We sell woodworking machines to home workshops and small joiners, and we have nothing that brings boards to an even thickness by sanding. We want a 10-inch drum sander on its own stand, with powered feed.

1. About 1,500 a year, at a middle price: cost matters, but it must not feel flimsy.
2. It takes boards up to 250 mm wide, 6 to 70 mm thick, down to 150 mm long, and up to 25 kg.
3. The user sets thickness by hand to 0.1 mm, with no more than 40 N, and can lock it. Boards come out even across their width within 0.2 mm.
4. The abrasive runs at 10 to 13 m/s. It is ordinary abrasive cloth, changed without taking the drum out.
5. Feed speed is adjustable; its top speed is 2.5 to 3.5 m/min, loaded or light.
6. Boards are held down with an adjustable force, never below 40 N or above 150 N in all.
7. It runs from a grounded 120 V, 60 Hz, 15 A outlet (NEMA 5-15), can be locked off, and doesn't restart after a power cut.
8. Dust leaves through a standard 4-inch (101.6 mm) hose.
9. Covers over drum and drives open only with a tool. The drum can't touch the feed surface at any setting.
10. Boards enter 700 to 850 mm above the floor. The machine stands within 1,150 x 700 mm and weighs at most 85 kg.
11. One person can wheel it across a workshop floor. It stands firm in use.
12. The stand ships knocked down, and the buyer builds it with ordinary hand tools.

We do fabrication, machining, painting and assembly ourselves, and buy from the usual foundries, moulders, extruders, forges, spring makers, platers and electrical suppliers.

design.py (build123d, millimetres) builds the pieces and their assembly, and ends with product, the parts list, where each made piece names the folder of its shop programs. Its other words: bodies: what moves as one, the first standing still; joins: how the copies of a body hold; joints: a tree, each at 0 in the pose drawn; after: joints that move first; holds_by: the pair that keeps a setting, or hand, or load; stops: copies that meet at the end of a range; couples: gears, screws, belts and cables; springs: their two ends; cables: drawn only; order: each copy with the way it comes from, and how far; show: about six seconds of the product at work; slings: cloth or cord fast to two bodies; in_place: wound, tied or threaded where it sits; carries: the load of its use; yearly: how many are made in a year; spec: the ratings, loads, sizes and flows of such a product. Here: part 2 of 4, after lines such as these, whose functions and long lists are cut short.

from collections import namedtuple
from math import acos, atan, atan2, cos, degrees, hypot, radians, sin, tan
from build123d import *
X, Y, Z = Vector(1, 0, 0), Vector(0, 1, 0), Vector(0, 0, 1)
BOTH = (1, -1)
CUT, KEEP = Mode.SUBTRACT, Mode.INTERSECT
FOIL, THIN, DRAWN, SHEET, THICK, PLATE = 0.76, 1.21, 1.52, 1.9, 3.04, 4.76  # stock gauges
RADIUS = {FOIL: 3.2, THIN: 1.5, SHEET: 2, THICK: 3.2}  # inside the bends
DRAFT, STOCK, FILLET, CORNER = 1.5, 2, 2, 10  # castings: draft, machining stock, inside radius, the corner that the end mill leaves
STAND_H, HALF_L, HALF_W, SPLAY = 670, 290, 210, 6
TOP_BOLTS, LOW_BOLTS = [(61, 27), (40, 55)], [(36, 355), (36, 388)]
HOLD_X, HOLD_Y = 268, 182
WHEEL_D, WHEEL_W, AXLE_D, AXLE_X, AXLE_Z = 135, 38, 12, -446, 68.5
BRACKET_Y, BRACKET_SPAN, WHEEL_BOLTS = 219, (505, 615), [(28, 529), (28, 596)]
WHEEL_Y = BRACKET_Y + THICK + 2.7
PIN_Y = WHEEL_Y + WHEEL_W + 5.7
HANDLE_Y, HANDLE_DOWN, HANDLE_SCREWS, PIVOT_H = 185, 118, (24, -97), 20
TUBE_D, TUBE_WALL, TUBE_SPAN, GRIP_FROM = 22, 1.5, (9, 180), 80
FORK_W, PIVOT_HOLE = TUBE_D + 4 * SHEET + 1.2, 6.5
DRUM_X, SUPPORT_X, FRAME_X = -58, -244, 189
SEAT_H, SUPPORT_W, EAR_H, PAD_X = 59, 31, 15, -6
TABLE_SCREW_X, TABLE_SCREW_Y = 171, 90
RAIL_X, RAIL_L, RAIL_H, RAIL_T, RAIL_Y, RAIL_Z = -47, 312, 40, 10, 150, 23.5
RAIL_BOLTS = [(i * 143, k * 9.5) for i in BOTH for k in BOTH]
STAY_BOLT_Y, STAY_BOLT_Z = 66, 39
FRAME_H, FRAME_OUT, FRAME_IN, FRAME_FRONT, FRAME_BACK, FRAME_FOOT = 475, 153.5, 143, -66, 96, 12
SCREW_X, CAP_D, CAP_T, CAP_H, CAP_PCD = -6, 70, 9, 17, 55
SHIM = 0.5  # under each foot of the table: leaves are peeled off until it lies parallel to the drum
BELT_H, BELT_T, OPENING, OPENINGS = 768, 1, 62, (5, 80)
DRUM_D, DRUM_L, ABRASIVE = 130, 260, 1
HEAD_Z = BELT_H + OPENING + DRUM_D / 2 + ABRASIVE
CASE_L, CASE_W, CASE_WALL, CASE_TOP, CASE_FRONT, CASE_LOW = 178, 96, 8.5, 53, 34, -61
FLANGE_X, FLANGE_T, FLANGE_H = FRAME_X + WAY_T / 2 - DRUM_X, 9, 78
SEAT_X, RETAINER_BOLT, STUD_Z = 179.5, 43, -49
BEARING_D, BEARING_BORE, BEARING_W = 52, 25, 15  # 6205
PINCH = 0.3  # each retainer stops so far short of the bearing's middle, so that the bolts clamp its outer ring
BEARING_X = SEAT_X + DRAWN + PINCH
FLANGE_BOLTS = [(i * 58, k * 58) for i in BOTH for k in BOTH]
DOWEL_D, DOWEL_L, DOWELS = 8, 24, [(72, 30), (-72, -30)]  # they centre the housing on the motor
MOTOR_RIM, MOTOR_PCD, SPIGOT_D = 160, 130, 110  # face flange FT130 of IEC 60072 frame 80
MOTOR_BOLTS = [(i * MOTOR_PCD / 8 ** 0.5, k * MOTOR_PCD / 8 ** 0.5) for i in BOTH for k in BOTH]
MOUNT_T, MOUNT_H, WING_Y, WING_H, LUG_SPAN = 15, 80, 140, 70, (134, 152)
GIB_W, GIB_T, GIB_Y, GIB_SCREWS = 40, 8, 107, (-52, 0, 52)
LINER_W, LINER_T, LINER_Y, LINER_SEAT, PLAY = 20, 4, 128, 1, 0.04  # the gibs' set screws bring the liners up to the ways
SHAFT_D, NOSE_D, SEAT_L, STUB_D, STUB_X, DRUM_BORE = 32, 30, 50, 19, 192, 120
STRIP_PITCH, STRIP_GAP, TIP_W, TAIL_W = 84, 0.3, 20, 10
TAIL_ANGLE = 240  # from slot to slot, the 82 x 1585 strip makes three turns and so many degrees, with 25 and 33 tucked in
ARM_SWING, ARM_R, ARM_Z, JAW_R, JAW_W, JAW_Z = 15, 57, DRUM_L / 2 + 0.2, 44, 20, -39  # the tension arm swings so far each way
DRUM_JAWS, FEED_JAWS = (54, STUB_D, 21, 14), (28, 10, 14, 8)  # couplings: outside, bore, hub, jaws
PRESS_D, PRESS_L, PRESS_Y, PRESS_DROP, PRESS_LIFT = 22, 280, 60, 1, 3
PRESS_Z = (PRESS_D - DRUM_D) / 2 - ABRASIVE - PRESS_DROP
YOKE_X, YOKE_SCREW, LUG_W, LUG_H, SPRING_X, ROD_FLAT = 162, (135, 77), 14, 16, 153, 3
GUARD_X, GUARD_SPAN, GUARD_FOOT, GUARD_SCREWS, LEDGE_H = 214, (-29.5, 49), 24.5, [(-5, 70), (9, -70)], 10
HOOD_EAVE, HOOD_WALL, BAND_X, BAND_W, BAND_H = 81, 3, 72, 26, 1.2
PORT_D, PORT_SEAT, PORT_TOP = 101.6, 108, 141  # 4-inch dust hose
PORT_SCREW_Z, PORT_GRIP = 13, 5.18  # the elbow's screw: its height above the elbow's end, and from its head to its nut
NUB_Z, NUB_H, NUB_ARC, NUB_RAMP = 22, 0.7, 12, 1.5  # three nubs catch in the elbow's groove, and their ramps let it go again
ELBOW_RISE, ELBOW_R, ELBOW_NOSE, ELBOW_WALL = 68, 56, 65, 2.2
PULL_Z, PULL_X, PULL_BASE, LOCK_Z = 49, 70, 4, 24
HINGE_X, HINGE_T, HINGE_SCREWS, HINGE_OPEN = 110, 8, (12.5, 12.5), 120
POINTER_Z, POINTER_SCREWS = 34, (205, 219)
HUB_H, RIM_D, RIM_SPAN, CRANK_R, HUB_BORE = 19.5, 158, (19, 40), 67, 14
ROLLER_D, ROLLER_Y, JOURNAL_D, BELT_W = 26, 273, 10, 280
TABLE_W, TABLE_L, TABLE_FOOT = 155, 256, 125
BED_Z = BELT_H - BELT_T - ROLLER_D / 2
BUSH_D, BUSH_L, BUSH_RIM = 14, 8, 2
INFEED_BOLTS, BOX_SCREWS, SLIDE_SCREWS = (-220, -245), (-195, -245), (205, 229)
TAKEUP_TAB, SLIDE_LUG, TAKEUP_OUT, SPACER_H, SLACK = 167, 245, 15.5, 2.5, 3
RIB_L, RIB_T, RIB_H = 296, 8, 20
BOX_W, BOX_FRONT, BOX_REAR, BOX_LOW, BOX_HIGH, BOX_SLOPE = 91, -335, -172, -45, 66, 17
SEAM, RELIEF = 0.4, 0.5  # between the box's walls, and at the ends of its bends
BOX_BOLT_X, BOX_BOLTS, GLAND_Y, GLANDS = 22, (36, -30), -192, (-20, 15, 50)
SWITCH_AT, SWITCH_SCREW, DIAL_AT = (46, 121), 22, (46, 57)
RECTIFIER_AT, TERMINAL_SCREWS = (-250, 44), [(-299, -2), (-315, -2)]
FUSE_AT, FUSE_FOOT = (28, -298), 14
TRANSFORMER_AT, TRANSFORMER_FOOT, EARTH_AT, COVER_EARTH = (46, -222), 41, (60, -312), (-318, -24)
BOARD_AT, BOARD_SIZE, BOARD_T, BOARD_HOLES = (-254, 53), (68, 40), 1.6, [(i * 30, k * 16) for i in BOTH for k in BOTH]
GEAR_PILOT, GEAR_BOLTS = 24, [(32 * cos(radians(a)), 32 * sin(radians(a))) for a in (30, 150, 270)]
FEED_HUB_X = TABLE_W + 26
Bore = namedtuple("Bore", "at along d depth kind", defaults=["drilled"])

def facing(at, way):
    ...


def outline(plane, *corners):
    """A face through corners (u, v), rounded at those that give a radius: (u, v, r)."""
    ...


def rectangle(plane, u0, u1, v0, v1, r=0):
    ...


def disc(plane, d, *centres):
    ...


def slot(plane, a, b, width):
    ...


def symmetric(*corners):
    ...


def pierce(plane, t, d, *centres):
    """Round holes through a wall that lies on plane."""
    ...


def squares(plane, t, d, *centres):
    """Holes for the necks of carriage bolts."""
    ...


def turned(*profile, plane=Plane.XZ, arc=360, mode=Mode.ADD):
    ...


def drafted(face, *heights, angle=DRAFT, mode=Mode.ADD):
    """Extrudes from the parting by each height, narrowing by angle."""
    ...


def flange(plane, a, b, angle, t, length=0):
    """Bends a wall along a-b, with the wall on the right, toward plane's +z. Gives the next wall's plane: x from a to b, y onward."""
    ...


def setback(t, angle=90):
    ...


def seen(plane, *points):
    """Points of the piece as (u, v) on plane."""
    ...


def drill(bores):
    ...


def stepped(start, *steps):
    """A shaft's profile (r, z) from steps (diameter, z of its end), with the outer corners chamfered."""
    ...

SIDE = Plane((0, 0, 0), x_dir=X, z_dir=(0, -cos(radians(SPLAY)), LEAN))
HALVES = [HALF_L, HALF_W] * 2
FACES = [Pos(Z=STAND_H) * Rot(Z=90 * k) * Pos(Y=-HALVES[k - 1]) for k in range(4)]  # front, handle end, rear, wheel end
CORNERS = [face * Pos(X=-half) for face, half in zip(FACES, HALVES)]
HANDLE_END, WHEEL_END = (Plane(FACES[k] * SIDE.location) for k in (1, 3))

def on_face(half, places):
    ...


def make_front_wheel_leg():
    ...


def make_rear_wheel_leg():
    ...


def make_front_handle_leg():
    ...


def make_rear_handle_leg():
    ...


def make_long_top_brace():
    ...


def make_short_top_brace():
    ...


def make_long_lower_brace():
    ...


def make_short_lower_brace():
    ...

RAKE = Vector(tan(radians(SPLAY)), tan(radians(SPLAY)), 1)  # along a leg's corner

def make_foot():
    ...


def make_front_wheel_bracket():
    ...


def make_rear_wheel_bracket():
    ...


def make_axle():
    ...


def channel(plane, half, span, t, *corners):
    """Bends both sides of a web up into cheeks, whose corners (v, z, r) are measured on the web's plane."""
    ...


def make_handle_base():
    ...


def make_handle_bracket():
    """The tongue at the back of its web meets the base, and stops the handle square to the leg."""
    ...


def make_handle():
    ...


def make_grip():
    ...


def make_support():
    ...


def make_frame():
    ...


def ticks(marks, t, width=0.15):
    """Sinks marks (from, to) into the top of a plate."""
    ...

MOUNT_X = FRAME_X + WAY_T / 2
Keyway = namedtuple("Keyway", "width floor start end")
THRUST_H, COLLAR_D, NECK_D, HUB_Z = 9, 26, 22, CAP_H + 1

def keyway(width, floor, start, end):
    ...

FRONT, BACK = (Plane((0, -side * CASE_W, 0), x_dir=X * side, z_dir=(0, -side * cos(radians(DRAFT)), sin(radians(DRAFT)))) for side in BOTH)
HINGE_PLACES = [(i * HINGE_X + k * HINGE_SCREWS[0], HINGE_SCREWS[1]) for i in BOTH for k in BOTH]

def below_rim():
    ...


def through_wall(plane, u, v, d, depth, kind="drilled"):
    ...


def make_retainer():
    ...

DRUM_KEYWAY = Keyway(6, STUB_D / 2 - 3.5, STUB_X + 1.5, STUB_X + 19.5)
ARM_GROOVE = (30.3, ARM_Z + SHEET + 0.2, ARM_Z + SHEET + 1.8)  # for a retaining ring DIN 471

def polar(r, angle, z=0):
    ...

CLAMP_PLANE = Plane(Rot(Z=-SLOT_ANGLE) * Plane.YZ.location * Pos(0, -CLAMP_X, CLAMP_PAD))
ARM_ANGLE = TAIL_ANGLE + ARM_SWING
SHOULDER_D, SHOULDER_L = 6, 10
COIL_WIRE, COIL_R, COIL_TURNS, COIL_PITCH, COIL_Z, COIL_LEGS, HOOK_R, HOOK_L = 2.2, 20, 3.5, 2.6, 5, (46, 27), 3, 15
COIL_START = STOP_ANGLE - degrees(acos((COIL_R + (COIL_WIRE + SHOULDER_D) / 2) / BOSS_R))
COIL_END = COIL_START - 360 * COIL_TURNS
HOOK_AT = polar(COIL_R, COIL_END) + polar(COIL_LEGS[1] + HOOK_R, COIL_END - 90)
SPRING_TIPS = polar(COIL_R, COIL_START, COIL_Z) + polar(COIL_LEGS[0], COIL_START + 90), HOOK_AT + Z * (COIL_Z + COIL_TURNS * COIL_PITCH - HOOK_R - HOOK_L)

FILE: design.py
def make_tension_jaw():  # a thumb on its free end swings the arm back under the slot, and then opens the jaw
    half, r, rise, fall, riser = JAW_W / 2, RADIUS[FOIL], 20, 8, 7
    crest = (2 * r + FOIL) * (cos(radians(fall)) - cos(radians(rise))) + riser * sin(radians(rise))
    leaf_l = (crest - ABRASIVE) / sin(radians(fall))
    with BuildPart() as jaw:
        extrude(rectangle(Plane.XY, -6, 6, -half, half), FOIL)
        pierce(Plane.XY, FOIL, 4.5, (0, 0))
        wall = flange(Plane.XY, (6, half), (6, -half), rise, FOIL, riser)
        wall = flange(wall, (0, riser), (JAW_W, riser), -rise - fall, FOIL, leaf_l)
        wall = flange(wall, (0, leaf_l), (JAW_W, leaf_l), 3 * fall, FOIL)
        extrude(outline(wall, (0, 0), (JAW_W, 0), (JAW_W, 24, 4), (0, 24, 4)), FOIL)
    return jaw.part

def make_tension_spring():  # one leg bears on the shoulder screw, and the other hooks into the arm
    with BuildPart() as spring:
        with BuildLine() as path:
            turns = Edge.make_helix(COIL_PITCH, COIL_TURNS * COIL_PITCH, COIL_R, Z * COIL_Z, lefthand=True).rotate(Axis.Z, COIL_START)
            add(turns)
            leg = Line(SPRING_TIPS[0], turns @ 0)
            Line(turns @ 1, HOOK_AT + Z * (turns @ 1).Z - polar(HOOK_R, COIL_END - 90))
            TangentArc(HOOK_AT + Z * (turns @ 1).Z - polar(HOOK_R, COIL_END - 90), SPRING_TIPS[1] + Z * HOOK_L, tangent=polar(1, COIL_END - 90))
            Line(SPRING_TIPS[1] + Z * HOOK_L, SPRING_TIPS[1])
        sweep(disc(Plane(SPRING_TIPS[0], z_dir=leg % 0), COIL_WIRE), path.wire(), transition=Transition.TRANSFORMED)
    return spring.part


def make_yoke():  # a slot in each cheek guides the roller's rod at its axis
    strip, reach, inner = Plane.XY.offset(-LUG_H - PRESS_Z - THICK), YOKE_X - RADIUS[THICK], -11
    screw_x, screw_y = YOKE_SCREW[0], YOKE_SCREW[1] - PRESS_Y
    outer, root, low, play = screw_y + 8, strip.origin.Z - RADIUS[THICK], -JOURNAL_D / 2 - 3.2, 0.2
    with BuildPart() as yoke:
        extrude(outline(strip, *symmetric((reach, outer), (reach, inner), (SPRING_X - 6, inner, 2), (SPRING_X - 6, screw_y - 8, 3))), THICK)
        pierce(strip, THICK, 5.5, (screw_x, screw_y), (-screw_x, screw_y))
        for end in BOTH:
            cheek = flange(strip, *[(end * reach, y) for y in (inner, outer)[::-end]], -90, THICK)
            a, b, c, d = seen(cheek, (0, inner, root), (0, outer, root), (0, outer, low), (0, inner, low))
            extrude(outline(cheek, a, b, (*c, 5), (*d, 5)), THICK)
            extrude(slot(cheek, *seen(cheek, Z * play, Z * (PRESS_LIFT - play)), ROD_D + 2 * play), THICK, mode=CUT)
        drill(YOKE_HOLES)
    return yoke.part


YOKE_HOLES = [Bore((end * SPRING_X, 0, -LUG_H - PRESS_Z), -Z, 4, THICK + 1, "tapped") for end in BOTH]
PRESS_BORE, CLIP_X, CLIP_GROOVE = 13, PRESS_L / 2 + BUSH_RIM + 0.4, (8, 1.1)
ROD_D, ROD_HALF, FLAT_W = JOURNAL_D - 0.04, YOKE_X + THICK + 2, 9.5
ROD = stepped(-ROD_HALF, (ROD_D, ROD_HALF))
ROD_HOLES = [Bore((ROD_FLAT, 0, end * SPRING_X), -X, 5, JOURNAL_D) for end in BOTH]  # the pressure screws' tips keep it from turning


def make_pressure_roller():
    with BuildPart() as roller:
        add(make_ring(PRESS_BORE, PRESS_D, -PRESS_L / 2, PRESS_L / 2))
        drill([Bore((0, 0, end * PRESS_L / 2), -Z * end, BUSH_D, BUSH_L) for end in BOTH])
    return roller.part


def make_roller_rod():
    with BuildPart() as rod:
        turned(*ROD)
        for end in BOTH:
            add(make_ring(CLIP_GROOVE[0], BUSH_D, end * CLIP_X, end * (CLIP_X + CLIP_GROOVE[1])), mode=CUT)
            extrude(rectangle(Plane.YZ.offset(ROD_FLAT), -5, 5, end * SPRING_X - FLAT_W / 2, end * SPRING_X + FLAT_W / 2), 3, mode=CUT)  # the spring's seat
        drill(ROD_HOLES)
    return rod.part


# So fitted, its nut stands 1 mm below the yoke, and the screw's head 1 mm above: they stop the setting both ways
PRESSURE_SPRING = {"wire": 1, "outer": 7.5, "active_coils": 10, "free_length": 33, "fitted_length": 28}


def coil(wire, outer, fitted_length, **_):
    return make_ring(outer - 2 * wire, outer, 0, fitted_length)


def make_pressure_spring():
    return coil(**PRESSURE_SPRING)


def make_coupling_guard():  # it reaches from the bearing's retainer to the motor's face
    top, (start, end), wide, slope = Plane.XY.offset(32), GUARD_SPAN, 18, 60
    side_l = (32 - LEDGE_H - (2 * RADIUS[THIN] + THIN) * (1 - cos(radians(slope)))) / sin(radians(slope))
    with BuildPart() as guard:
        extrude(rectangle(top, start, end, -wide, wide), THIN)
        for side in BOTH:
            wall = flange(top, *[(x, side * wide) for x in GUARD_SPAN[::side]], -slope, THIN, side_l)
            flange(wall, *[(u, side_l) for u, _ in seen(wall, X * start, X * GUARD_FOOT)[::side]], slope, THIN, 48)
        pierce(Plane.XY.offset(LEDGE_H), THIN, 5.5, *GUARD_SCREWS)
    return guard.part


def make_pointer():
    start, reach = POINTER_SCREWS[0] - 181.7, 56
    with BuildPart() as pointer:
        extrude(outline(Plane.XY, (-start, -5), (22, -5, 2), (22, 5, 2), (-start, 5)), THIN)
        pierce(Plane.XY, THIN, 4.5, *[(x - POINTER_SCREWS[0], 0) for x in POINTER_SCREWS])
        arm = flange(Plane.XY, (-start, -5), (-start, 5), 90, THIN, reach)
        tip = flange(arm, (0, reach), (10, reach), 90, THIN)
        extrude(outline(tip, (0, 0), (10, 0), (10, 6), (5, 20, 0.6), (0, 6)), THIN)
    return pointer.part


def hood_body(inset):
    with BuildPart() as body:
        for x, eave, crown in ((-CASE_L, 0, 0.1), (-BAND_X - BAND_W / 2, -2.5, 20), (BAND_X + BAND_W / 2, -2.5, 20), (CASE_L, 0, 0.1)):
            with BuildSketch(Plane.YZ.offset(x)):
                with BuildLine():
                    arc = ThreePointArc((-100, HOOD_EAVE + eave - inset), (0, HOOD_EAVE + crown - inset), (100, HOOD_EAVE + eave - inset))
                    Polyline(arc @ 1, (100, 20), (-100, 20), arc @ 0)
                make_face()
        loft(ruled=True)
        drafted(rectangle(Plane.XY, inset - CASE_L, CASE_L - inset, inset - CASE_W, CASE_W - inset), PORT_TOP, mode=KEEP)
    return body.part


HOOD_HOLES = [*[through_wall(FRONT.offset(BAND_H), end * PULL_X, PULL_Z, 9, 6) for end in BOTH], *[through_wall(BACK, u, CASE_TOP + v, 6.6, 5) for u, v in HINGE_PLACES],
              Bore((0, -PORT_D / 2 - 4, PORT_SEAT + PORT_SCREW_Z), Y, 4.5, 6)]


def hood_moulding():
    r, z = PORT_D / 2, PORT_SEAT + NUB_Z
    with BuildPart() as hood:
        add(hood_body(0))
        for x in (-BAND_X, BAND_X):
            with BuildPart():
                add(hood_body(-BAND_H))
                drafted(rectangle(Plane.XY, x - BAND_W / 2 - 0.5, x + BAND_W / 2 + 0.5, -110, 110), PORT_TOP, angle=0.6, mode=KEEP)
        turned((0, HOOD_EAVE), (r + 3.2, HOOD_EAVE), (r + 2.6, PORT_TOP), (0, PORT_TOP))
        add([hood_body(HOOD_WALL), below_rim()], mode=CUT)
        turned((0, HOOD_EAVE), (r + 0.8, HOOD_EAVE), (r + 0.3, z), (r + 0.45, PORT_TOP), (0, PORT_TOP), mode=CUT)
        for angle in (0, 120, 240):
            turned((r + 1, z - 0.5 - 1.7 * NUB_RAMP), (r - NUB_H, z - 0.5), (r - NUB_H, z + 1), (r + 1, z + 1), plane=Plane.XZ.rotated((0, 0, angle)), arc=NUB_ARC)
    return hood.part


def make_hood():
    with BuildPart() as hood:
        add(hood_moulding())
        drill(HOOD_HOLES)
    return hood.part


ELBOW_MOUTH = Plane((-ELBOW_R, 0, ELBOW_RISE + ELBOW_R), x_dir=Z, z_dir=-Y)


def elbow_body(inset, beyond=0):
    r = PORT_D / 2 - inset
    lead_in = dict.fromkeys([(r - 1.5, -beyond), (r - 1.5, 0), (r, 6)])
    groove = (r, NUB_Z - 0.5 - NUB_RAMP), (r - NUB_H - 0.3, NUB_Z - 0.5), (r - NUB_H - 0.3, NUB_Z + 1), (r, NUB_Z + 1 + inset)
    with BuildPart() as body:
        turned((0, -beyond), *lead_in, *groove, (r, ELBOW_RISE), (0, ELBOW_RISE))
        revolve(disc(Plane.XY.offset(ELBOW_RISE), 2 * r), Axis((-ELBOW_R, 0, ELBOW_RISE), -Y), 90)
        turned((0, 0), (r, 0), (r, 10), (r + 1.5, 13), (r + 1.5, 17), (r, 20), (r, ELBOW_NOSE + beyond), (0, ELBOW_NOSE + beyond), plane=ELBOW_MOUTH)
    return body.part


def make_elbow():
    with BuildPart() as elbow:
        add(elbow_body(0))
        add(elbow_body(ELBOW_WALL), mode=CUT)
        drill([Bore(polar(PORT_D / 2 + 1, turn, PORT_SCREW_Z), -polar(1, turn), 4.5, 5) for turn in range(0, 360, 45)])  # its screw can hold it eight ways round
    return elbow.part


PULL_OUT, PULL_W, PULL_GAP = 48, 27, (56, 35)


def pull_body():
    with BuildPart() as body:
        drafted(rectangle(Plane.XY, -PULL_X - 13, PULL_X + 13, -PULL_W / 2, PULL_W / 2), PULL_OUT, angle=0.8)
        extrude(outline(Plane.XZ, *symmetric((PULL_X + 14, 0), (PULL_X + 14, 8), (PULL_X - 11, PULL_OUT, 4))), PULL_W, both=True, mode=KEEP)
    return body.part


def make_hood_handle():
    (half, high), wall = PULL_GAP, 3
    with BuildPart() as handle:
        add(pull_body())
        extrude(outline(Plane.XZ, *symmetric((half, 0), (half - 2, high, 5))), PULL_W, both=True, mode=CUT)
        drafted(rectangle(Plane.XY, -half - 0.3, half + 0.3, -10.4, 10.4), PULL_OUT - wall, angle=0.8, mode=CUT)
        for end in BOTH:
            drafted(rectangle(Plane.XY.offset(PULL_BASE), end * (half + 3.5), end * 99, -9.8, 9.8), PULL_OUT, angle=-0.6, mode=CUT)
        pierce(Plane.XY, PULL_BASE, 9, (PULL_X, 0), (-PULL_X, 0))
    return handle.part


def make_locking_plate():
    with BuildPart() as plate:
        extrude(outline(Plane.XY, *symmetric((PULL_X + 12, 12, 2), (PULL_X + 12, -12, 2), (10, -12, 3), (10, LOCK_Z - PULL_Z - 9, 5))), THIN)
        pierce(Plane.XY, THIN, 9, (PULL_X, 0), (-PULL_X, 0))
        extrude(slot(Plane.XY, *[(0, LOCK_Z - PULL_Z + k) for k in BOTH], 7), THIN, mode=CUT)
    return plate.part


# ---------------------------------------------------------------- conveyor

TABLE_SEAT = STAND_H + SEAT_H + SHIM - BED_Z

TABLE_HOLES = [Bore((side * TABLE_W, y, 0), -X * side, d, THICK + 1) for side, d, ys in ((-1, 6.6, INFEED_BOLTS), (1, 6.6, BOX_SCREWS), (-1, 5.5, SLIDE_SCREWS), (1, 5.5, SLIDE_SCREWS)) for y in ys]


def make_table():
    top, half = Plane.XY.offset(ROLLER_D / 2 - THICK), TABLE_W - setback(THICK)
    depth = ROLLER_D / 2 - TABLE_SEAT - 2 * setback(THICK)
    with BuildPart() as table:
        extrude(rectangle(top, -half, half, -TABLE_L, TABLE_L), THICK)
        for side in BOTH:
            wall = flange(top, (side * half, side * TABLE_L), (side * half, -side * TABLE_L), -90, THICK, depth)
            foot = flange(wall, (TABLE_L - TABLE_FOOT, depth), (TABLE_L + TABLE_FOOT, depth), 90, THICK)
            extrude(outline(foot, (0, 0), (2 * TABLE_FOOT, 0), (2 * TABLE_FOOT, 23, 14), (0, 23, 14)), THICK)
        pierce(Plane.XY.offset(TABLE_SEAT), THICK, 9, *[(i * TABLE_SCREW_X, k * TABLE_SCREW_Y) for i in BOTH for k in BOTH])
        drill(TABLE_HOLES)
    return table.part


def make_table_rib():  # keeps the table flat under the drum
    with BuildPart() as rib:
        Box(RIB_L, RIB_T, RIB_H)
    return rib.part


ROLLER_HALF, JOURNAL_END, DRIVE_END = TABLE_W - BUSH_RIM - 0.6, TABLE_W + 7, FEED_HUB_X + FEED_JAWS[2]
OUTFEED, INFEED = (stepped(-JOURNAL_END, (JOURNAL_D - 0.04, -ROLLER_HALF), (ROLLER_D, ROLLER_HALF), (JOURNAL_D - 0.04, end)) for end in (JOURNAL_END, DRIVE_END))
FLAT = JOURNAL_D / 2 - 0.7


def make_outfeed_roller():
    with BuildPart() as roller:
        turned(*OUTFEED)
    return roller.part


def make_infeed_roller():
    """It is knurled under the belt."""
    with BuildPart() as roller:
        turned(*INFEED)
        extrude(rectangle(Plane.YZ.offset(FLAT), -5, 5, FEED_HUB_X, DRIVE_END), 2, mode=CUT)  # for the set screw
    return roller.part


INFEED_SEAT = [Bore((0, 0, THICK), -Z, BUSH_D, THICK + 1, "reamed")]


def make_infeed_bracket():
    with BuildPart() as bracket:
        extrude(outline(Plane.XY, (12, -12, 11), (12, 12, 11), (-64, 12, 2), (-64, -12, 2)), THICK)
        squares(Plane.XY, THICK, 6, *[(-ROLLER_Y - y, 0) for y in INFEED_BOLTS])
        drill(INFEED_SEAT)
    return bracket.part


TAKEUP_SEAT = [Bore((0, ROLLER_Y - TAKEUP_TAB, SHEET), -Z, BUSH_D, SHEET + 1, "reamed")]


def make_takeup_bracket():
    """The screw pulls the ears of the tab against the ends of the cheeks."""
    half, r, nose = 13 - setback(SHEET), RADIUS[SHEET], ROLLER_Y - TAKEUP_TAB
    with BuildPart() as bracket:
        extrude(outline(Plane.XY, *symmetric((half, r), (half, nose - 18), (12, nose - 10, 10), (12, nose + 12, 11))), SHEET)
        extrude(slot(Plane.XY, (0, SLIDE_SCREWS[0] - TAKEUP_TAB - 6), (0, SLIDE_SCREWS[1] - TAKEUP_TAB + 6), 8.4), SHEET, mode=CUT)
        channel(Plane.XY, half, (5, 84), SHEET, (84, 22, 2), (0.1, 22), (0.1, 10), (5, 10, 1))
        tab = flange(Plane.XY, (half, r), (-half, r), 90, SHEET)
        extrude(outline(tab, *seen(tab, *[(x, 0, z) for x, z in symmetric((half, setback(SHEET)), (half, 10), (13, 10), (13, 22), (half, 25))])), SHEET)
        pierce(tab, SHEET, 8.7, *seen(tab, (0, 0, TAKEUP_OUT)))
        drill(TAKEUP_SEAT)
    return bracket.part


SLIDE_HOLE = [Bore((0, THICK, TAKEUP_OUT - SPACER_H), -Y, 6.6, THICK + 1)]


def make_takeup_slide():
    r = RADIUS[THICK]
    with BuildPart() as slide:
        extrude(outline(Plane.XY, *symmetric((9, -r), (9, SLIDE_SCREWS[0] - SLIDE_LUG - 8, 2))), THICK)
        pierce(Plane.XY, THICK, 5.5, *[(0, y - SLIDE_LUG) for y in SLIDE_SCREWS])
        flange(Plane.XY, (-9, -r), (9, -r), 90, THICK, 15)
        drill(SLIDE_HOLE)
    return slide.part


TAKEUP_SPRING = {"wire": 1.2, "outer": 9.2, "active_coils": 28, "free_length": 92, "fitted_length": SLIDE_LUG - TAKEUP_TAB}


def make_takeup_spring():
    return coil(**TAKEUP_SPRING)


PANEL = Plane((0, BOX_FRONT, BOX_HIGH), x_dir=X, z_dir=(0, -sin(radians(BOX_SLOPE)), cos(radians(BOX_SLOPE))))
BOX_SEAT = [Bore((0, -ROLLER_Y, 0), X, BUSH_D, SHEET + 1, "reamed")]
TRANSFORMER_SCREWS = [(TRANSFORMER_AT[0], TRANSFORMER_AT[1] + k * TRANSFORMER_FOOT) for k in BOTH]
FUSE_SCREWS = [(FUSE_AT[0] + k * FUSE_FOOT, FUSE_AT[1]) for k in BOTH]


def roof(y):
    return BOX_HIGH + (y - BOX_FRONT) * tan(radians(BOX_SLOPE))

def make_box_bracket():
    back = setback(SHEET)
    front, rear, low = BOX_FRONT + SHEET + back, BOX_REAR - SHEET - back, BOX_LOW + back
    with BuildPart() as bracket:
        extrude(outline(Plane.YZ, (front, low), (rear, low), (rear, roof(rear) - 2.3, 1), (front, roof(front) - 2.3, 1)), SHEET)
        for y, way in ((front, 1), (rear, -1)):
            lap = flange(Plane.YZ, *[(y, z) for z in (low + RELIEF, roof(y) - 5)[::way]], 90, SHEET)
            extrude(rectangle(lap, *[u for u, _ in seen(lap, Z * (BOX_LOW + SHEET + SEAM), Z * (roof(y) - 5))], 0, 30), SHEET)
        floor = flange(Plane.YZ, (rear - RELIEF, low), (front + RELIEF, low), 90, SHEET)
        extrude(rectangle(floor, *[u for u, _ in seen(floor, Y * (front - back + SEAM), Y * (rear + back - SEAM))], 0, BOX_W - back - SHEET - SEAM), SHEET)
        pierce(Plane.XZ.offset(-BOX_REAR), BOX_REAR - BOX_FRONT, 10.5, *[(BOX_BOLT_X, z) for z in BOX_BOLTS])
        pierce(Plane.YZ, SHEET, 6.6, *[(y, 0) for y in BOX_SCREWS])
        pierce(Plane.YZ, SHEET, 4.5, RECTIFIER_AT)
        pierce(Plane.YZ, SHEET, 3.4, *TERMINAL_SCREWS)
        pierce(Plane.XY.offset(BOX_LOW), SHEET, 4.5, EARTH_AT, *TRANSFORMER_SCREWS)
        pierce(Plane.XY.offset(BOX_LOW), SHEET, 3.4, *FUSE_SCREWS)
        drill(BOX_SEAT)
    return bracket.part


def make_switch_box():
    top, wide, outside = PANEL.offset(-SHEET), BOX_W - setback(SHEET), Plane.YZ.offset(BOX_W - SHEET)
    near, far = setback(SHEET, 90 - BOX_SLOPE), (BOX_REAR - BOX_FRONT) / cos(radians(BOX_SLOPE)) - setback(SHEET, 90 + BOX_SLOPE)
    with BuildPart() as box:
        extrude(rectangle(top, 0, wide, near, far), SHEET)
        for v, way, angle in ((near, -1, BOX_SLOPE - 90), (far, 1, -BOX_SLOPE - 90)):
            wall = flange(top, *[(u, v) for u in (0, wide)[::way]], angle, SHEET)
            extrude(rectangle(wall, *[u for u, _ in seen(wall, X * 0, X * (BOX_W - SHEET - SEAM))], 0, wall.origin.Z - BOX_LOW), SHEET)
        side, drop = flange(top, (wide, far - RELIEF), (wide, near + RELIEF), -90, SHEET), setback(SHEET) / cos(radians(BOX_SLOPE))
        extrude(outline(side, *seen(side, (0, BOX_FRONT, BOX_HIGH - drop), (0, BOX_FRONT, BOX_LOW), (0, BOX_REAR, BOX_LOW), (0, BOX_REAR, roof(BOX_REAR) - drop))), SHEET)
        pierce(Plane.XZ.offset(-BOX_REAR), BOX_REAR - BOX_FRONT, 9, *[(BOX_BOLT_X, z) for z in BOX_BOLTS])
        extrude(rectangle(top.shift_origin(top.from_local_coords(SWITCH_AT)), -13, 13, -16, 16, 1), SHEET, mode=CUT)
        pierce(top, SHEET, 4.5, *[(SWITCH_AT[0], SWITCH_AT[1] + k * SWITCH_SCREW) for k in BOTH])
        pierce(top, SHEET, 7.2, DIAL_AT)
        pierce(outside, SHEET, GEAR_PILOT + 0.2, (-ROLLER_Y, 0))
        pierce(outside, SHEET, 4.5, COVER_EARTH)
        pierce(outside, SHEET, 6.6, *[(y - ROLLER_Y, z) for y, z in GEAR_BOLTS])
        pierce(outside, SHEET, 16.2, *[(GLAND_Y, z) for z in GLANDS])
        pierce(outside, SHEET, 4.2, *[(BOARD_AT[0] + y, BOARD_AT[1] + z) for y, z in BOARD_HOLES])
    return box.part


def make_switch_cover():
    with BuildPart() as cover:
        extrude(rectangle(Plane.XY, -24, 24, -28, 28, 1.5), THIN)
        extrude(rectangle(Plane.XY, -12.3, 12.3, -15.3, 15.3, 0.6), THIN, mode=CUT)
        pierce(Plane.XY, THIN, 4.5, (0, SWITCH_SCREW), (0, -SWITCH_SCREW))
    return cover.part


DIAL_TICKS = [[(r * sin(radians(a)), r * cos(radians(a))) for r in (11, 15)] for a in range(-150, 151, 30)]


def make_dial_plate():
    with BuildPart() as plate:
        extrude(rectangle(Plane.XY, -28, 28, -25, 25, 1), FOIL)
        pierce(Plane.XY, FOIL, 7.2, (0, 0))
        ticks(DIAL_TICKS, FOIL)
    return plate.part


DIAL_D, DIAL_H = 18, 16


def make_dial():
    with BuildPart() as dial:
        turned((0, DIAL_H), (DIAL_D / 2 - 0.6, DIAL_H, 1), (DIAL_D / 2, 0), (7, 0), (6.6, DIAL_H - 2), (4.4, DIAL_H - 2), (4.2, 8), (0, 8))
        pierce(Plane.XY.offset(8), DIAL_H - 10, 5.75, (0, 0))  # the shaft's knurl bites into it
        extrude(rectangle(Plane.XY.offset(DIAL_H), -0.5, 0.5, 2, DIAL_D), -0.5, mode=CUT)  # index line
    return dial.part


def make_speed_board():
    with BuildPart() as board:
        extrude(rectangle(Plane.XY, *[k * size / 2 for size in BOARD_SIZE for k in BOTH]), BOARD_T)
        pierce(Plane.XY, BOARD_T, 3.2, *BOARD_HOLES)
    return board.part


# ---------------------------------------------------------------- bought parts

HEXAGON = {3: 5.5, 4: 7, 5: 8, 6: 10, 7: 10, 8: 13, 10: 16, 12: 18, 16: 24}


def make_ring(bore, outside, z0, z1):
    with BuildPart() as ring:
        turned((bore / 2, z0), (outside / 2, z0), (outside / 2, z1), (bore / 2, z1))
    return ring.part


def make_d_shaft(d, flat, z0, z1):
    with BuildPart() as shaft:
        extrude(disc(Plane.XY.offset(z0), d), z1 - z0)
        split(bisect_by=Plane.YZ.offset(flat), keep=Keep.BOTTOM)
    return shaft.part


def hexagon(flats, z0, z1):
    with BuildPart() as body:
        with BuildSketch(Plane.XY.offset(z0)):
            RegularPolygon(flats / 2, 6, major_radius=False)
        extrude(amount=z1 - z0)
        c = min(flats * 0.062, (z1 - z0) / 4)
        turned((0, z0), (flats * 0.49, z0), (flats * 0.58, z0 + c), (flats * 0.58, z1 - c), (flats * 0.49, z1), (0, z1), mode=KEEP)
    add(body.part)


def shank(d, length, top=0):
    turned((0, top), (d / 2, top), (d / 2, 0.6 - length), (d / 2 - 0.6, -length), (0, -length))


def socket(flats, top, depth):
    with BuildSketch(Plane.XY.offset(top)) as face:
        RegularPolygon(flats / 2, 6, major_radius=False)
    extrude(face.sketch, -depth, mode=CUT)


def make_hex_bolt(d, length):
    with BuildPart() as bolt:
        shank(d, length)
        hexagon(HEXAGON[d], 0, {4: 2.8, 5: 3.5, 6: 4, 8: 5.3, 10: 6.4}[d])
    return bolt.part


def make_cap_screw(d, length):
    head, key = {5: (8.5, 4), 6: (10, 5), 8: (13, 6)}[d]
    with BuildPart() as screw:
        shank(d, length)
        turned((0, 0), (head / 2, 0), (head / 2, 0.9 * d), (head / 2 - 0.1 * d, d), (0, d))
        socket(key, d, 0.55 * d)
    return screw.part


def make_pan_screw(d, length):
    head, high = {3: (5.6, 2.4), 4: (8, 3.1), 5: (9.5, 3.7), 6: (12, 4.6)}[d]
    with BuildPart() as screw:
        shank(d, length)
        turned((0, 0), (head / 2, 0), (head / 2, high, 0.55 * high), (0, high))
        for u, v in ((0.5 * d, 0.1 * d), (0.1 * d, 0.5 * d)):
            extrude(rectangle(Plane.XY.offset(high), -u, u, -v, v), -0.6 * high, mode=CUT)
    return screw.part


def make_countersunk_screw(d, length):
    with BuildPart() as screw:
        shank(d, length)
        turned((0, 0), (1.12 * d, 0), (0, -1.12 * d))
        socket(d / 2 + 0.5, 0, 0.4 * d)
    return screw.part


def make_set_screw(d, length, key=True):
    with BuildPart() as screw:
        shank(d, length)
        if key:
            socket(d / 2, 0, 0.5 * d)
    return screw.part


def make_carriage_bolt(d, length):
    head, high, neck = {6: (14.2, 3.6, 2.4), 8: (18, 4.8, 3)}[d]
    with BuildPart() as bolt:
        with BuildSketch(Plane.XZ):
            with BuildLine():
                Polyline((0, high), (0, 0), (head / 2, 0), (head / 2, 0.8))
                TangentArc((0, high), (head / 2, 0.8), tangent=(1, 0))
            make_face()
        revolve(axis=Axis.Z)
        shank(d, length)
        extrude(rectangle(Plane.XY, -d / 2 - 0.25, d / 2 + 0.25, -d / 2 - 0.25, d / 2 + 0.25), -neck)
    return bolt.part


def make_nut(d, high=0):
    with BuildPart() as nut:
        hexagon(HEXAGON[d], 0, high or {3: 2.4, 4: 3.2, 5: 4.7, 6: 5.2, 8: 6.8, 10: 8.4}[d])
        Hole(d / 2)
    return nut.part


def make_locknut(d):
    low, high = {3: (2.4, 4), 4: (3.2, 5), 5: (4.7, 6.2), 6: (5.2, 7), 8: (6.8, 9.2), 10: (8.4, 11.4)}[d]
    with BuildPart() as nut:
        hexagon(HEXAGON[d], 0, low)
        turned((0, low), (0.47 * HEXAGON[d], low), (0.47 * HEXAGON[d], high, 0.1 * d + 0.4), (0, high))
        Hole(d / 2)
    return nut.part


def make_dome_nut():
    with BuildPart() as nut:
        hexagon(18, 0, 9.6)
        turned((0, 9.6), (8.55, 9.6), (8.55, 24, 8.2), (0, 24))
        pierce(Plane.XY, 14.4, 12, (0, 0))
    return nut.part


WASHERS = {5: (5.3, 10, 1), 8: (8.4, 16, 1.6), 10: (10.5, 20, 2), 12: (13, 24, 2.5), 16: (17, 30, 3)}


def make_washer(d):
    return make_ring(*WASHERS[d][:2], 0, WASHERS[d][2])


def make_clinch_nut():
    with BuildPart() as nut:
        turned((3, -0.9), (4.35, -0.9), (4.35, 0), (5.5, 0), (5.5, 4), (3, 4))
    return nut.part


def make_weld_nut():
    with BuildPart() as nut:
        hexagon(14, 0, 5.6)
        extrude(disc(Plane.XY, 10.3), -0.9)
        Hole(4)
    return nut.part


def make_e_clip():
    with BuildPart() as clip:
        add(make_ring(8, 16, 0, 1))
        extrude(outline(Plane.XY, (0, -3.3), (3, -3.3), (9, -5), (9, 5), (3, 3.3), (0, 3.3)), 1, mode=CUT)
    return clip.part


def make_retaining_ring():
    with BuildPart() as ring:
        with BuildSketch():
            with Locations((-1, 0)):
                Circle(ARM_GROOVE[0] / 2 + 2.6)
            with Locations((ARM_GROOVE[0] / 2 + 1.5, 0)):
                RectangleRounded(7, 13, 2)
            Circle(ARM_GROOVE[0] / 2, mode=CUT)
            Rectangle(SHAFT_D, 3, align=(Align.MIN, Align.CENTER), mode=CUT)
        extrude(amount=1.5)
        pierce(Plane.XY, 1.5, 2.5, *[(ARM_GROOVE[0] / 2 + 2.6, k * 4) for k in BOTH])
    return ring.part


def make_shoulder_screw():
    with BuildPart() as screw:
        shank(5, 9.5)
        turned(*stepped(0, (SHOULDER_D, SHOULDER_L), (10, SHOULDER_L + 4.5)))
        socket(3, SHOULDER_L + 4.5, 2.5)
    return screw.part


def make_dowel():
    r = DOWEL_D / 2
    with BuildPart() as dowel:
        turned((0, 0), (r - 0.8, 0), (r, 0.8), (r, DOWEL_L - 0.8), (r - 0.8, DOWEL_L), (0, DOWEL_L))
    return dowel.part


def make_split_pin():
    r = AXLE_D / 2
    with BuildPart() as pin:
        extrude(disc(Plane.XY, 3.7), r + 0.8, both=True)
        with Locations(Plane.XZ * Pos(0, r + 2.8)):
            Torus(2.7, 1)
        turned((r, -1.85), (r + 1.8, -1.85), (r + 1.8, 1.85), (r, 1.85), plane=Plane.XY.rotated((0, 35, 0)), arc=110)  # its legs, bent round the axle
    return pin.part


def make_key(width, length):
    with BuildPart() as key:
        extrude(slot(Plane.YZ, (0, width / 2), (0, length - width / 2), width), width)
    return key.part


def make_bush():
    bore, out = JOURNAL_D / 2, (BUSH_D + 0.04) / 2
    with BuildPart() as bush:
        turned((bore, BUSH_RIM - BUSH_L), (out, BUSH_RIM - BUSH_L), (out, 0), (out + 2, 0), (out + 2, BUSH_RIM), (bore + 0.5, BUSH_RIM), (bore, BUSH_RIM - 0.5))
    return bush.part


def make_bearing_ring(outer):
    half = BEARING_W / 2
    with BuildPart() as ring:
        r, facing_r = (BEARING_D / 2, 17.1) if outer else (BEARING_BORE / 2, 16.8)
        turned((r, 0, 1), (facing_r, 0), (facing_r, 2 * half), (r, 2 * half, 1))
    return ring.part


def make_wheel():
    r = WHEEL_D / 2
    side = [(AXLE_D / 2 + 0.1, 0), (12, 0), (13, 5), (25, 5), (26, 2), (29, 2), (30, 6), (46, 6), (48, 1), (60, 1), (61, 2.5), (r, 2.5, 3)]
    with BuildPart() as wheel:
        turned(*side, *[(u, WHEEL_W - v, *rest) for u, v, *rest in side[::-1]])
    return wheel.part


def jaws(d, z0, z1, arc, angles):
    for angle in angles:
        turned((0.29 * d, z0), (d / 2, z0), (d / 2, z1), (0.29 * d, z1), plane=Plane.XZ.rotated((0, 0, angle - arc / 2)), arc=arc)


def make_coupling_hub(d, bore, hub, gap):
    with BuildPart() as half:
        add(make_ring(bore, d, 0, hub))
        jaws(d, hub, hub + gap - 1, 40, (30, 150, 270))
        drill([Bore((d / 2, 0, hub / 2), -X, 6 if bore > 12 else 5, d / 2 - 1, "tapped")])
        if bore > 12:
            extrude(rectangle(Plane.XY, 0, bore / 2 + 2.8, -3, 3), hub, mode=CUT)
    return half.part


def make_spider(d, bore, hub, gap):
    with BuildPart() as spider:
        add(make_ring(bore + 2, 0.58 * d, 0, gap))
        jaws(d, 0, gap, 20, range(0, 360, 60))
    return spider.part


MOTOR_BOX = (116, 206, 48, 116)


def make_drum_motor():
    spigot, rim = SPIGOT_D / 2, MOTOR_RIM / 2
    with BuildPart() as motor:
        turned((10, -3.5), (spigot, -3.5), (spigot, 0), (rim, 0), (rim, 16), (88, 30), (88, 210), (89.5, 210), (89.5, 214), (91, 214), (91, 290, 7), (0, 290), (0, 10), (10, 10))
        pierce(Plane.XY, 16, 8, *MOTOR_BOLTS)
        extrude(rectangle(Plane.YZ.offset(60), -MOTOR_BOX[2], MOTOR_BOX[2], *MOTOR_BOX[:2], 2), MOTOR_BOX[3] - 60)
        for r in range(20, 80, 10):
            add(make_ring(2 * r, 2 * r + 10, 288, 290), mode=CUT)  # fan grille
    return motor.part


MOTOR_KEYWAY = Keyway(6, DRUM_KEYWAY.floor, -38.5, -20.5)


def make_motor_shaft():
    with BuildPart() as shaft:
        turned(*stepped(-40, (STUB_D, 10)))
        keyway(*MOTOR_KEYWAY)
    return shaft.part


def make_feed_motor():
    with BuildPart() as motor:
        turned((5.1, -2), (GEAR_PILOT / 2, -2), (GEAR_PILOT / 2, 14), (40, 14), (40, 30), (42, 30), (42, 61, 3), (0, 61), (0, 12), (5.1, 12))
        extrude(disc(Plane.XY, 14, *[(z, -y) for y, z in GEAR_BOLTS]), 20)
        extrude(disc(Plane.XY.offset(20), 12, (36, 22), (-36, 22)), 39)
        turned((0, -25), (17, -25, 4), (17, 45), (38.5, 45), (38.5, 167, 1.5), (9.5, 167), (9.5, 182, 3), (0, 182), plane=Plane((0, -31, 40), x_dir=Y, z_dir=-Z))
        pierce(Plane.XY, 13, 6, *[(z, -y) for y, z in GEAR_BOLTS])
    return motor.part


def make_switch():
    with BuildPart() as switch:
        extrude(rectangle(Plane.XY.offset(-SHEET), -14, 14, -27, 27), -6)
        extrude(rectangle(Plane.XY.offset(-26), -12, 12, -15, 15), 29)
        for x in (-12, 9):
            extrude(outline(Plane.YZ.offset(x), *symmetric((15, 3), (10, 19, 9))), 3)
        pierce(Plane.XY, -9, 4, (0, SWITCH_SCREW), (0, -SWITCH_SCREW))
    return switch.part


def make_paddle():
    with BuildPart() as paddle:
        extrude(outline(Plane.YZ, (-5, -4, 3), (5, -4, 3), (5, 5), (-7, 19, 2), (-12, 16, 2), (-5, 3)), 9, both=True)
    return paddle.part


def make_potentiometer():
    with BuildPart() as body:
        turned((0, -12), (8.5, -12), (8.5, -SHEET), (3.5, -SHEET), (3.5, 4), (3.05, 4), (3.05, -4), (0, -4))
    return body.part


def make_knurled_shaft():
    with BuildPart() as shaft:
        with BuildSketch(Plane.XY.offset(8)):
            Polygon(*[(X * (2.65 if k % 2 else 3)).rotate(Axis.Z, 10 * k) for k in range(36)], align=None)
        extrude(amount=DIAL_H - 8.5)
        extrude(disc(Plane.XY.offset(-4), 6), 12)
    return shaft.part


def make_transformer():
    with BuildPart() as transformer:
        extrude(rectangle(Plane.XY, -17, 17, -TRANSFORMER_FOOT - 5, TRANSFORMER_FOOT + 5), 1)
        extrude(rectangle(Plane.XY, -17, 17, -33, 33), 56)  # core EI 66
        extrude(rectangle(Plane.YZ, -22, 22, 11, 45, 5), 30, both=True)
        pierce(Plane.XY, 1, 4.5, (0, TRANSFORMER_FOOT), (0, -TRANSFORMER_FOOT))
    return transformer.part


def make_block(length, width, high, d, *holes):
    with BuildPart() as body:
        extrude(rectangle(Plane.XY, -length / 2, length / 2, -width / 2, width / 2, 1), high)
        pierce(Plane.XY, high, d, *holes)
    return body.part


def make_gland():
    with BuildPart() as gland:
        turned((0, -8), (8, -8), (8, 0), (7.6, 3.5), (7.6, 5.5), (10.6, 5.5), (10.6, 20), (7.6, 25), (0, 25))
        hexagon(19, 0, 3.5)
        Hole(4.6)
    return gland.part


def make_plug():
    with BuildPart() as plug:
        extrude(outline(Plane.XY, (0, -6), (20, -13, 8), (40, -13, 2), (40, 13, 2), (20, 13, 8), (0, 6)), 24)
        for y in (-6.35, 6.35):  # NEMA 5-15P
            extrude(rectangle(Plane.YZ.offset(40), y - 0.75, y + 0.75, 4, 10.4), 16)
        extrude(disc(Plane.YZ.offset(40), 4.8, (0, 19)), 20)
    return plug.part

def make_hinge_leaf(knuckles):
    """The leaves' shoulders meet when the hinge is open."""
    r, shoulder = HINGE_T / 2, HINGE_T / 2 / tan(radians(90 - HINGE_OPEN / 2))
    with BuildPart() as leaf:
        extrude(outline(Plane.YZ, (0.3, -r), (20, -r), (20, r, 1), (shoulder, r), (0.3, 0.3 * r / shoulder)), 20, both=True)
        extrude(disc(Plane.YZ, HINGE_T + 0.4), 20, both=True, mode=CUT)
        for a, b in knuckles:
            extrude(disc(Plane.YZ.offset(a), HINGE_T), b - a)
            extrude(outline(Plane.YZ.offset(a), (0, 0), (0.3, -r), (shoulder, -r), (shoulder, r)), b - a)
        with Locations(*[(k * HINGE_SCREWS[0], HINGE_SCREWS[1], r) for k in BOTH]):
            CounterSinkHole(2.75, 5.6, counter_sink_angle=90)
    return leaf.part


def make_crank_pin():
    with BuildPart() as pin:
        shank(8, 11)
        hexagon(13, 0, 6)
        extrude(disc(Plane.XY, 8), 66)
    return pin.part


def make_crank_grip():
    with BuildPart() as grip:
        turned((4.05, 6.1), (8, 6.1), (12, 34), (12, 70, 3), (0, 70), (0, 66.1), (4.05, 66.1))
    return grip.part


def make_belt():
    with BuildPart() as belt:
        for d, mode in ((ROLLER_D + 2 * BELT_T, Mode.ADD), (ROLLER_D, CUT)):
            extrude(slot(Plane.YZ, (-ROLLER_Y, 0), (ROLLER_Y, 0), d), BELT_W / 2, both=True, mode=mode)
    return belt.part


def make_abrasive():
    """Its tapered ends run along the drum's rims."""
    r, inner, half, turns = DRUM_D / 2, DRUM_BORE / 2, DRUM_L / 2, 3 + TAIL_ANGLE / 360
    start, bight = TIP_W - half + STRIP_GAP - STRIP_PITCH, JAW_R + JAW_W / 2 + 0.3
    tip, tail = (-half + 3, TIP_W - half - 1), (start + turns * STRIP_PITCH + 0.5, start + turns * STRIP_PITCH + TAIL_W)
    with BuildPart() as strip:
        sweep(rectangle(Plane.XZ, r, r + ABRASIVE, start, TIP_W - half), Edge.make_helix(STRIP_PITCH, turns * STRIP_PITCH, r, Z * start), is_frenet=True)
        extrude(disc(Plane.XY.offset(-half), 2 * DRUM_D), half + tail[1] + 0.5, mode=KEEP)
        extrude(rectangle(Plane.XZ.offset(ABRASIVE / 2), inner - ABRASIVE / 2, r + ABRASIVE / 2, *tip), -ABRASIVE)
        turned((inner - ABRASIVE, tip[0]), (inner, tip[0]), (inner, tip[1]), (inner - ABRASIVE, tip[1]), arc=22)
        extrude(rectangle(Plane.XZ.rotated((0, 0, TAIL_ANGLE)).offset(-ABRASIVE / 2), bight, r + ABRASIVE / 2, *tail), ABRASIVE)
        turned((bight, tail[0]), (bight + ABRASIVE, tail[0]), (bight + ABRASIVE, tail[1]), (bight, tail[1]), plane=Plane.XZ.rotated((0, 0, TAIL_ANGLE)), arc=ARM_SWING)
        extrude(rectangle(Plane.XZ.rotated((0, 0, ARM_ANGLE)), JAW_R - 1, bight + ABRASIVE / 2, *tail), ABRASIVE)
    return strip.part


# ---------------------------------------------------------------- where the pieces stand

SPIN = Plane((0, 0, 0), x_dir=Z, z_dir=X).location  # lays a round piece along x, its keyway up
FLIP = Rot(X=180)
SUPPORT, FRAME = Pos(SUPPORT_X, 0, STAND_H), Pos(FRAME_X, 0, STAND_H)
SCREW = FRAME * Pos(SCREW_X, 0, FRAME_H)
CRANK = SCREW * Pos(-CRANK_R, 0, HUB_Z + RIM_SPAN[1])
HEAD, MOUNT, BED = Pos(DRUM_X, 0, HEAD_Z), Pos(MOUNT_X, 0, HEAD_Z), Pos(DRUM_X, 0, BED_Z)
MOTOR = MOUNT * Pos(X=MOUNT_T) * SPIN
CLAMP, ARM = HEAD * SPIN * CLAMP_PLANE.location, HEAD * SPIN * Rot(Z=ARM_ANGLE) * Pos(Z=ARM_Z)
STAY = Plane((SUPPORT_X + PAD_X, 0, STAND_H + STAY_BOLT_Z), x_dir=-Y, z_dir=-X).location
KNOB = STAY * Pos(0, HEAD_Z + STUD_Z - STAND_H - STAY_BOLT_Z, PLATE + 2)
STUD = HEAD * facing((-SEAT_X, 0, STUD_Z), -X)

PORT_SCREW = HEAD * facing((0, -PORT_D / 2 - 2.85, PORT_SEAT + PORT_SCREW_Z), -Y)
PULL = HEAD * FRONT.location * Pos(0, PULL_Z, BAND_H)
LOCK = PULL * Pos(0, LOCK_Z - PULL_Z, THIN)
POINTER = HEAD * FRONT.location * Pos(POINTER_SCREWS[0], POINTER_Z)
SCALE = FRAME * Pos(0, -FRAME_OUT, (POINTER * Pos(Z=60)).position.Z - OPENING - STAND_H) * Rot(Z=-DRAFT) * Plane.XZ.location * Pos(X=-46)
BOX = BED * Pos(X=TABLE_W)
FEED = BOX * Pos(BOX_W, -ROLLER_Y) * SPIN
SWITCH, DIAL = (BOX * PANEL.location * Pos(*at) for at in (SWITCH_AT, DIAL_AT))
PADDLE = SWITCH * Pos(Z=9)
BOARD = BOX * Plane((BOX_W - 8, *BOARD_AT), x_dir=-Y, z_dir=-X).location
TRANSFORMER, FUSE = (BOX * Pos(*at, BOX_LOW + SHEET) for at in (TRANSFORMER_AT, FUSE_AT))
RECTIFIER, TERMINALS = (BOX * Plane.YZ.location * Pos(*at, SHEET) for at in (RECTIFIER_AT, (TERMINAL_SCREWS[0][0] - 8, TERMINAL_SCREWS[0][1])))
INFEED_END = BED * Plane((-TABLE_W, -ROLLER_Y, 0), x_dir=-Y, z_dir=-X).location
PLUG = Pos(368, -190, 0)

stand_bolts = [face * SIDE.location * Pos(*at) for face, half in zip(FACES, HALVES) for at in on_face(half, TOP_BOLTS + LOW_BOLTS)]
wheel_bolts = [WHEEL_END.location * Pos(*at, THICK) for at in on_face(HALF_W, WHEEL_BOLTS)]
axle_ends = [facing((AXLE_X, 0, AXLE_Z), -Y * side) for side in BOTH]
handle_bases = [HANDLE_END.location * Pos(-side * HANDLE_Y, -HANDLE_DOWN) for side in BOTH]
handle_screws = [base * Pos(0, v, SHEET) for base in handle_bases for v in HANDLE_SCREWS]
pivots = [base * Pos(Z=PIVOT_H) for base in handle_bases]
pivot_screws = [pivot * facing(-X * side * FORK_W / 2, -X * side) for pivot, side in zip(pivots, BOTH)]
hold_bolts = [(Pos(x, side * HOLD_Y, STAND_H), high) for x, high in ((-HOLD_X, EAR_H), (HOLD_X, FRAME_FOOT)) for side in BOTH]
rail_bolts = [facing((RAIL_X + x, -side * (RAIL_Y + RAIL_T), STAND_H + RAIL_Z + z), -Y * side) for side in BOTH for x, z in RAIL_BOLTS]
table_screws = [BED * Pos(i * TABLE_SCREW_X, k * TABLE_SCREW_Y, TABLE_SEAT + THICK) for i in BOTH for k in BOTH]
housing_bolts = [HEAD * facing((FLANGE_X - FLANGE_T, y, z), -X) for y, z in FLANGE_BOLTS]
liner_screws = [MOUNT * facing((0, -side * LINER_Y, z), -X) for side in BOTH for z in GIB_SCREWS]
bearings = [HEAD * Plane(X * end * BEARING_X, x_dir=Y, z_dir=X * end).location for end in BOTH]
bearing_bolts = [place * Pos(side * RETAINER_BOLT, 0, PINCH + DRAWN) for place in bearings for side in BOTH]
drum_hubs, feed_hubs = ([origin * Pos(X=x) * SPIN, origin * Pos(X=x + 2 * hub + gap) * SPIN * FLIP] for origin, x, (_, _, hub, gap) in ((HEAD, STUB_X, DRUM_JAWS), (BED * Pos(Y=-ROLLER_Y), FEED_HUB_X, FEED_JAWS)))
guards = [HEAD * Pos(X=GUARD_X), HEAD * Pos(X=GUARD_X) * FLIP]
yokes = [HEAD * Rot(Z=turn) * Pos(0, PRESS_Y, PRESS_Z) for turn in (180, 0)]
spring_seats = [yoke * Pos(end * SPRING_X, 0, ROD_FLAT) for yoke in yokes for end in BOTH]
hinges = [HEAD * BACK.location * Pos(end * HINGE_X, CASE_TOP, HINGE_T / 2) for end in BOTH]
hinge_screws = [[HEAD * BACK.location * Pos(u, CASE_TOP + way * v, HINGE_T) for u, v in HINGE_PLACES] for way in BOTH]
takeups = [BED * Plane((side * TABLE_W, 0, 0), x_dir=-Z * side, z_dir=X * side).location for side in BOTH]
slide_screws = [side * Pos(Y=y) for side in takeups for y in SLIDE_SCREWS]
infeed_bolts = [INFEED_END * Pos(-ROLLER_Y - y, 0, THICK) for y in INFEED_BOLTS]
box_screws = [BOX * facing((SHEET, y, 0), X) for y in BOX_SCREWS]
box_bolts = [BOX * facing((BOX_BOLT_X, y, z), way) for y, way in ((BOX_FRONT, -Y), (BOX_REAR, Y)) for z in BOX_BOLTS]
glands = [BOX * facing((BOX_W, GLAND_Y, z), X) for z in GLANDS]
floor_screws = [BOX * facing((*at, BOX_LOW), -Z) for at in TRANSFORMER_SCREWS]
earths = [BOX * Pos(*EARTH_AT, BOX_LOW + SHEET), BOX * Plane((BOX_W - SHEET, *COVER_EARTH), x_dir=Y, z_dir=-X).location]
terminal_screws = [BOX * facing((0, *at), -X) for at in TERMINAL_SCREWS] + [BOX * facing((*at, BOX_LOW), -Z) for at in FUSE_SCREWS]


def behind(place, grip):
    """Where the nut of a screw stands."""
    return place * Pos(Z=-grip) * FLIP


if __name__ == "__main__":
    long_top, short_top, long_lower, short_lower = make_long_top_brace(), make_short_top_brace(), make_long_lower_brace(), make_short_lower_brace()
    foot, handle_base, handle_bracket, handle, grip = make_foot(), make_handle_base(), make_handle_bracket(), make_handle(), make_grip()
    retainer, guard, yoke, takeup, slide = make_retainer(), make_coupling_guard(), make_yoke(), make_takeup_bracket(), make_takeup_slide()
    stand_bolt, bush = make_carriage_bolt(8, 16), make_bush()
    nut, locknut, washer = {d: make_nut(d) for d in (4, 6, 8)}, {d: make_locknut(d) for d in (3, 4, 5, 6, 8, 10)}, {d: make_washer(d) for d in WASHERS}
    thin_nut = make_nut(16, 8)
    assembly = Compound(children=[
        CORNERS[0] * make_front_wheel_leg(),  # Front wheel leg-1
        CORNERS[1] * make_front_handle_leg(),  # Front handle leg-1
        CORNERS[2] * make_rear_handle_leg(),  # Rear handle leg-1
        CORNERS[3] * make_rear_wheel_leg(),  # Rear wheel leg-1
        *[face * long_top for face in FACES[::2]],  # Long top brace
        *[face * short_top for face in FACES[1::2]],  # Short top brace
        *[face * long_lower for face in FACES[::2]],  # Long lower brace
        *[face * short_lower for face in FACES[1::2]],  # Short lower brace
        *[place * stand_bolt for place in stand_bolts],  # Stand bolt
        *[behind(place, 2 * SHEET) * locknut[8] for place in stand_bolts],  # Stand nut
        *[corner * Pos(-RAKE * STAND_H) * foot for corner in CORNERS],  # Foot
        WHEEL_END.location * Pos(BRACKET_Y, -BRACKET_SPAN[0]) * make_front_wheel_bracket(),  # Front wheel bracket-1
        WHEEL_END.location * Pos(-BRACKET_Y, -BRACKET_SPAN[0]) * make_rear_wheel_bracket(),  # Rear wheel bracket-1
        *[place * make_hex_bolt(8, 16) for place in wheel_bolts],  # Bracket bolt
        *[behind(place, THICK + SHEET) * locknut[8] for place in wheel_bolts],  # Bracket nut
        Plane((AXLE_X, 0, AXLE_Z), x_dir=Z, z_dir=Y).location * make_axle(),  # Axle-1
        *[end * Pos(Z=y) * washer[12] for y in (WHEEL_Y - 2.6, WHEEL_Y + WHEEL_W + 0.2) for end in axle_ends],  # Wheel washer
        *[end * Pos(Z=WHEEL_Y) * make_wheel() for end in axle_ends],  # Wheel
        *[Pos(AXLE_X, -side * PIN_Y, AXLE_Z) * make_split_pin() for side in BOTH],  # Split pin
        *[place * handle_base for place in handle_bases],  # Handle base
        *[place * make_pan_screw(6, 12) for place in handle_screws],  # Base screw
        *[behind(place, 2 * SHEET) * locknut[6] for place in handle_screws],  # Base nut
        *[pivot * handle_bracket for pivot in pivots],  # Handle bracket
        *[pivot * handle for pivot in pivots],  # Handle
        *[pivot * Pos(Z=GRIP_FROM - PIVOT_H) * grip for pivot in pivots],  # Grip
        *[place * make_pan_screw(6, 40) for place in pivot_screws],  # Pivot screw
        *[behind(place, FORK_W) * locknut[6] for place in pivot_screws],  # Pivot nut

        SUPPORT * make_support(),  # Conveyor support-1
        FRAME * make_frame(),  # Frame-1
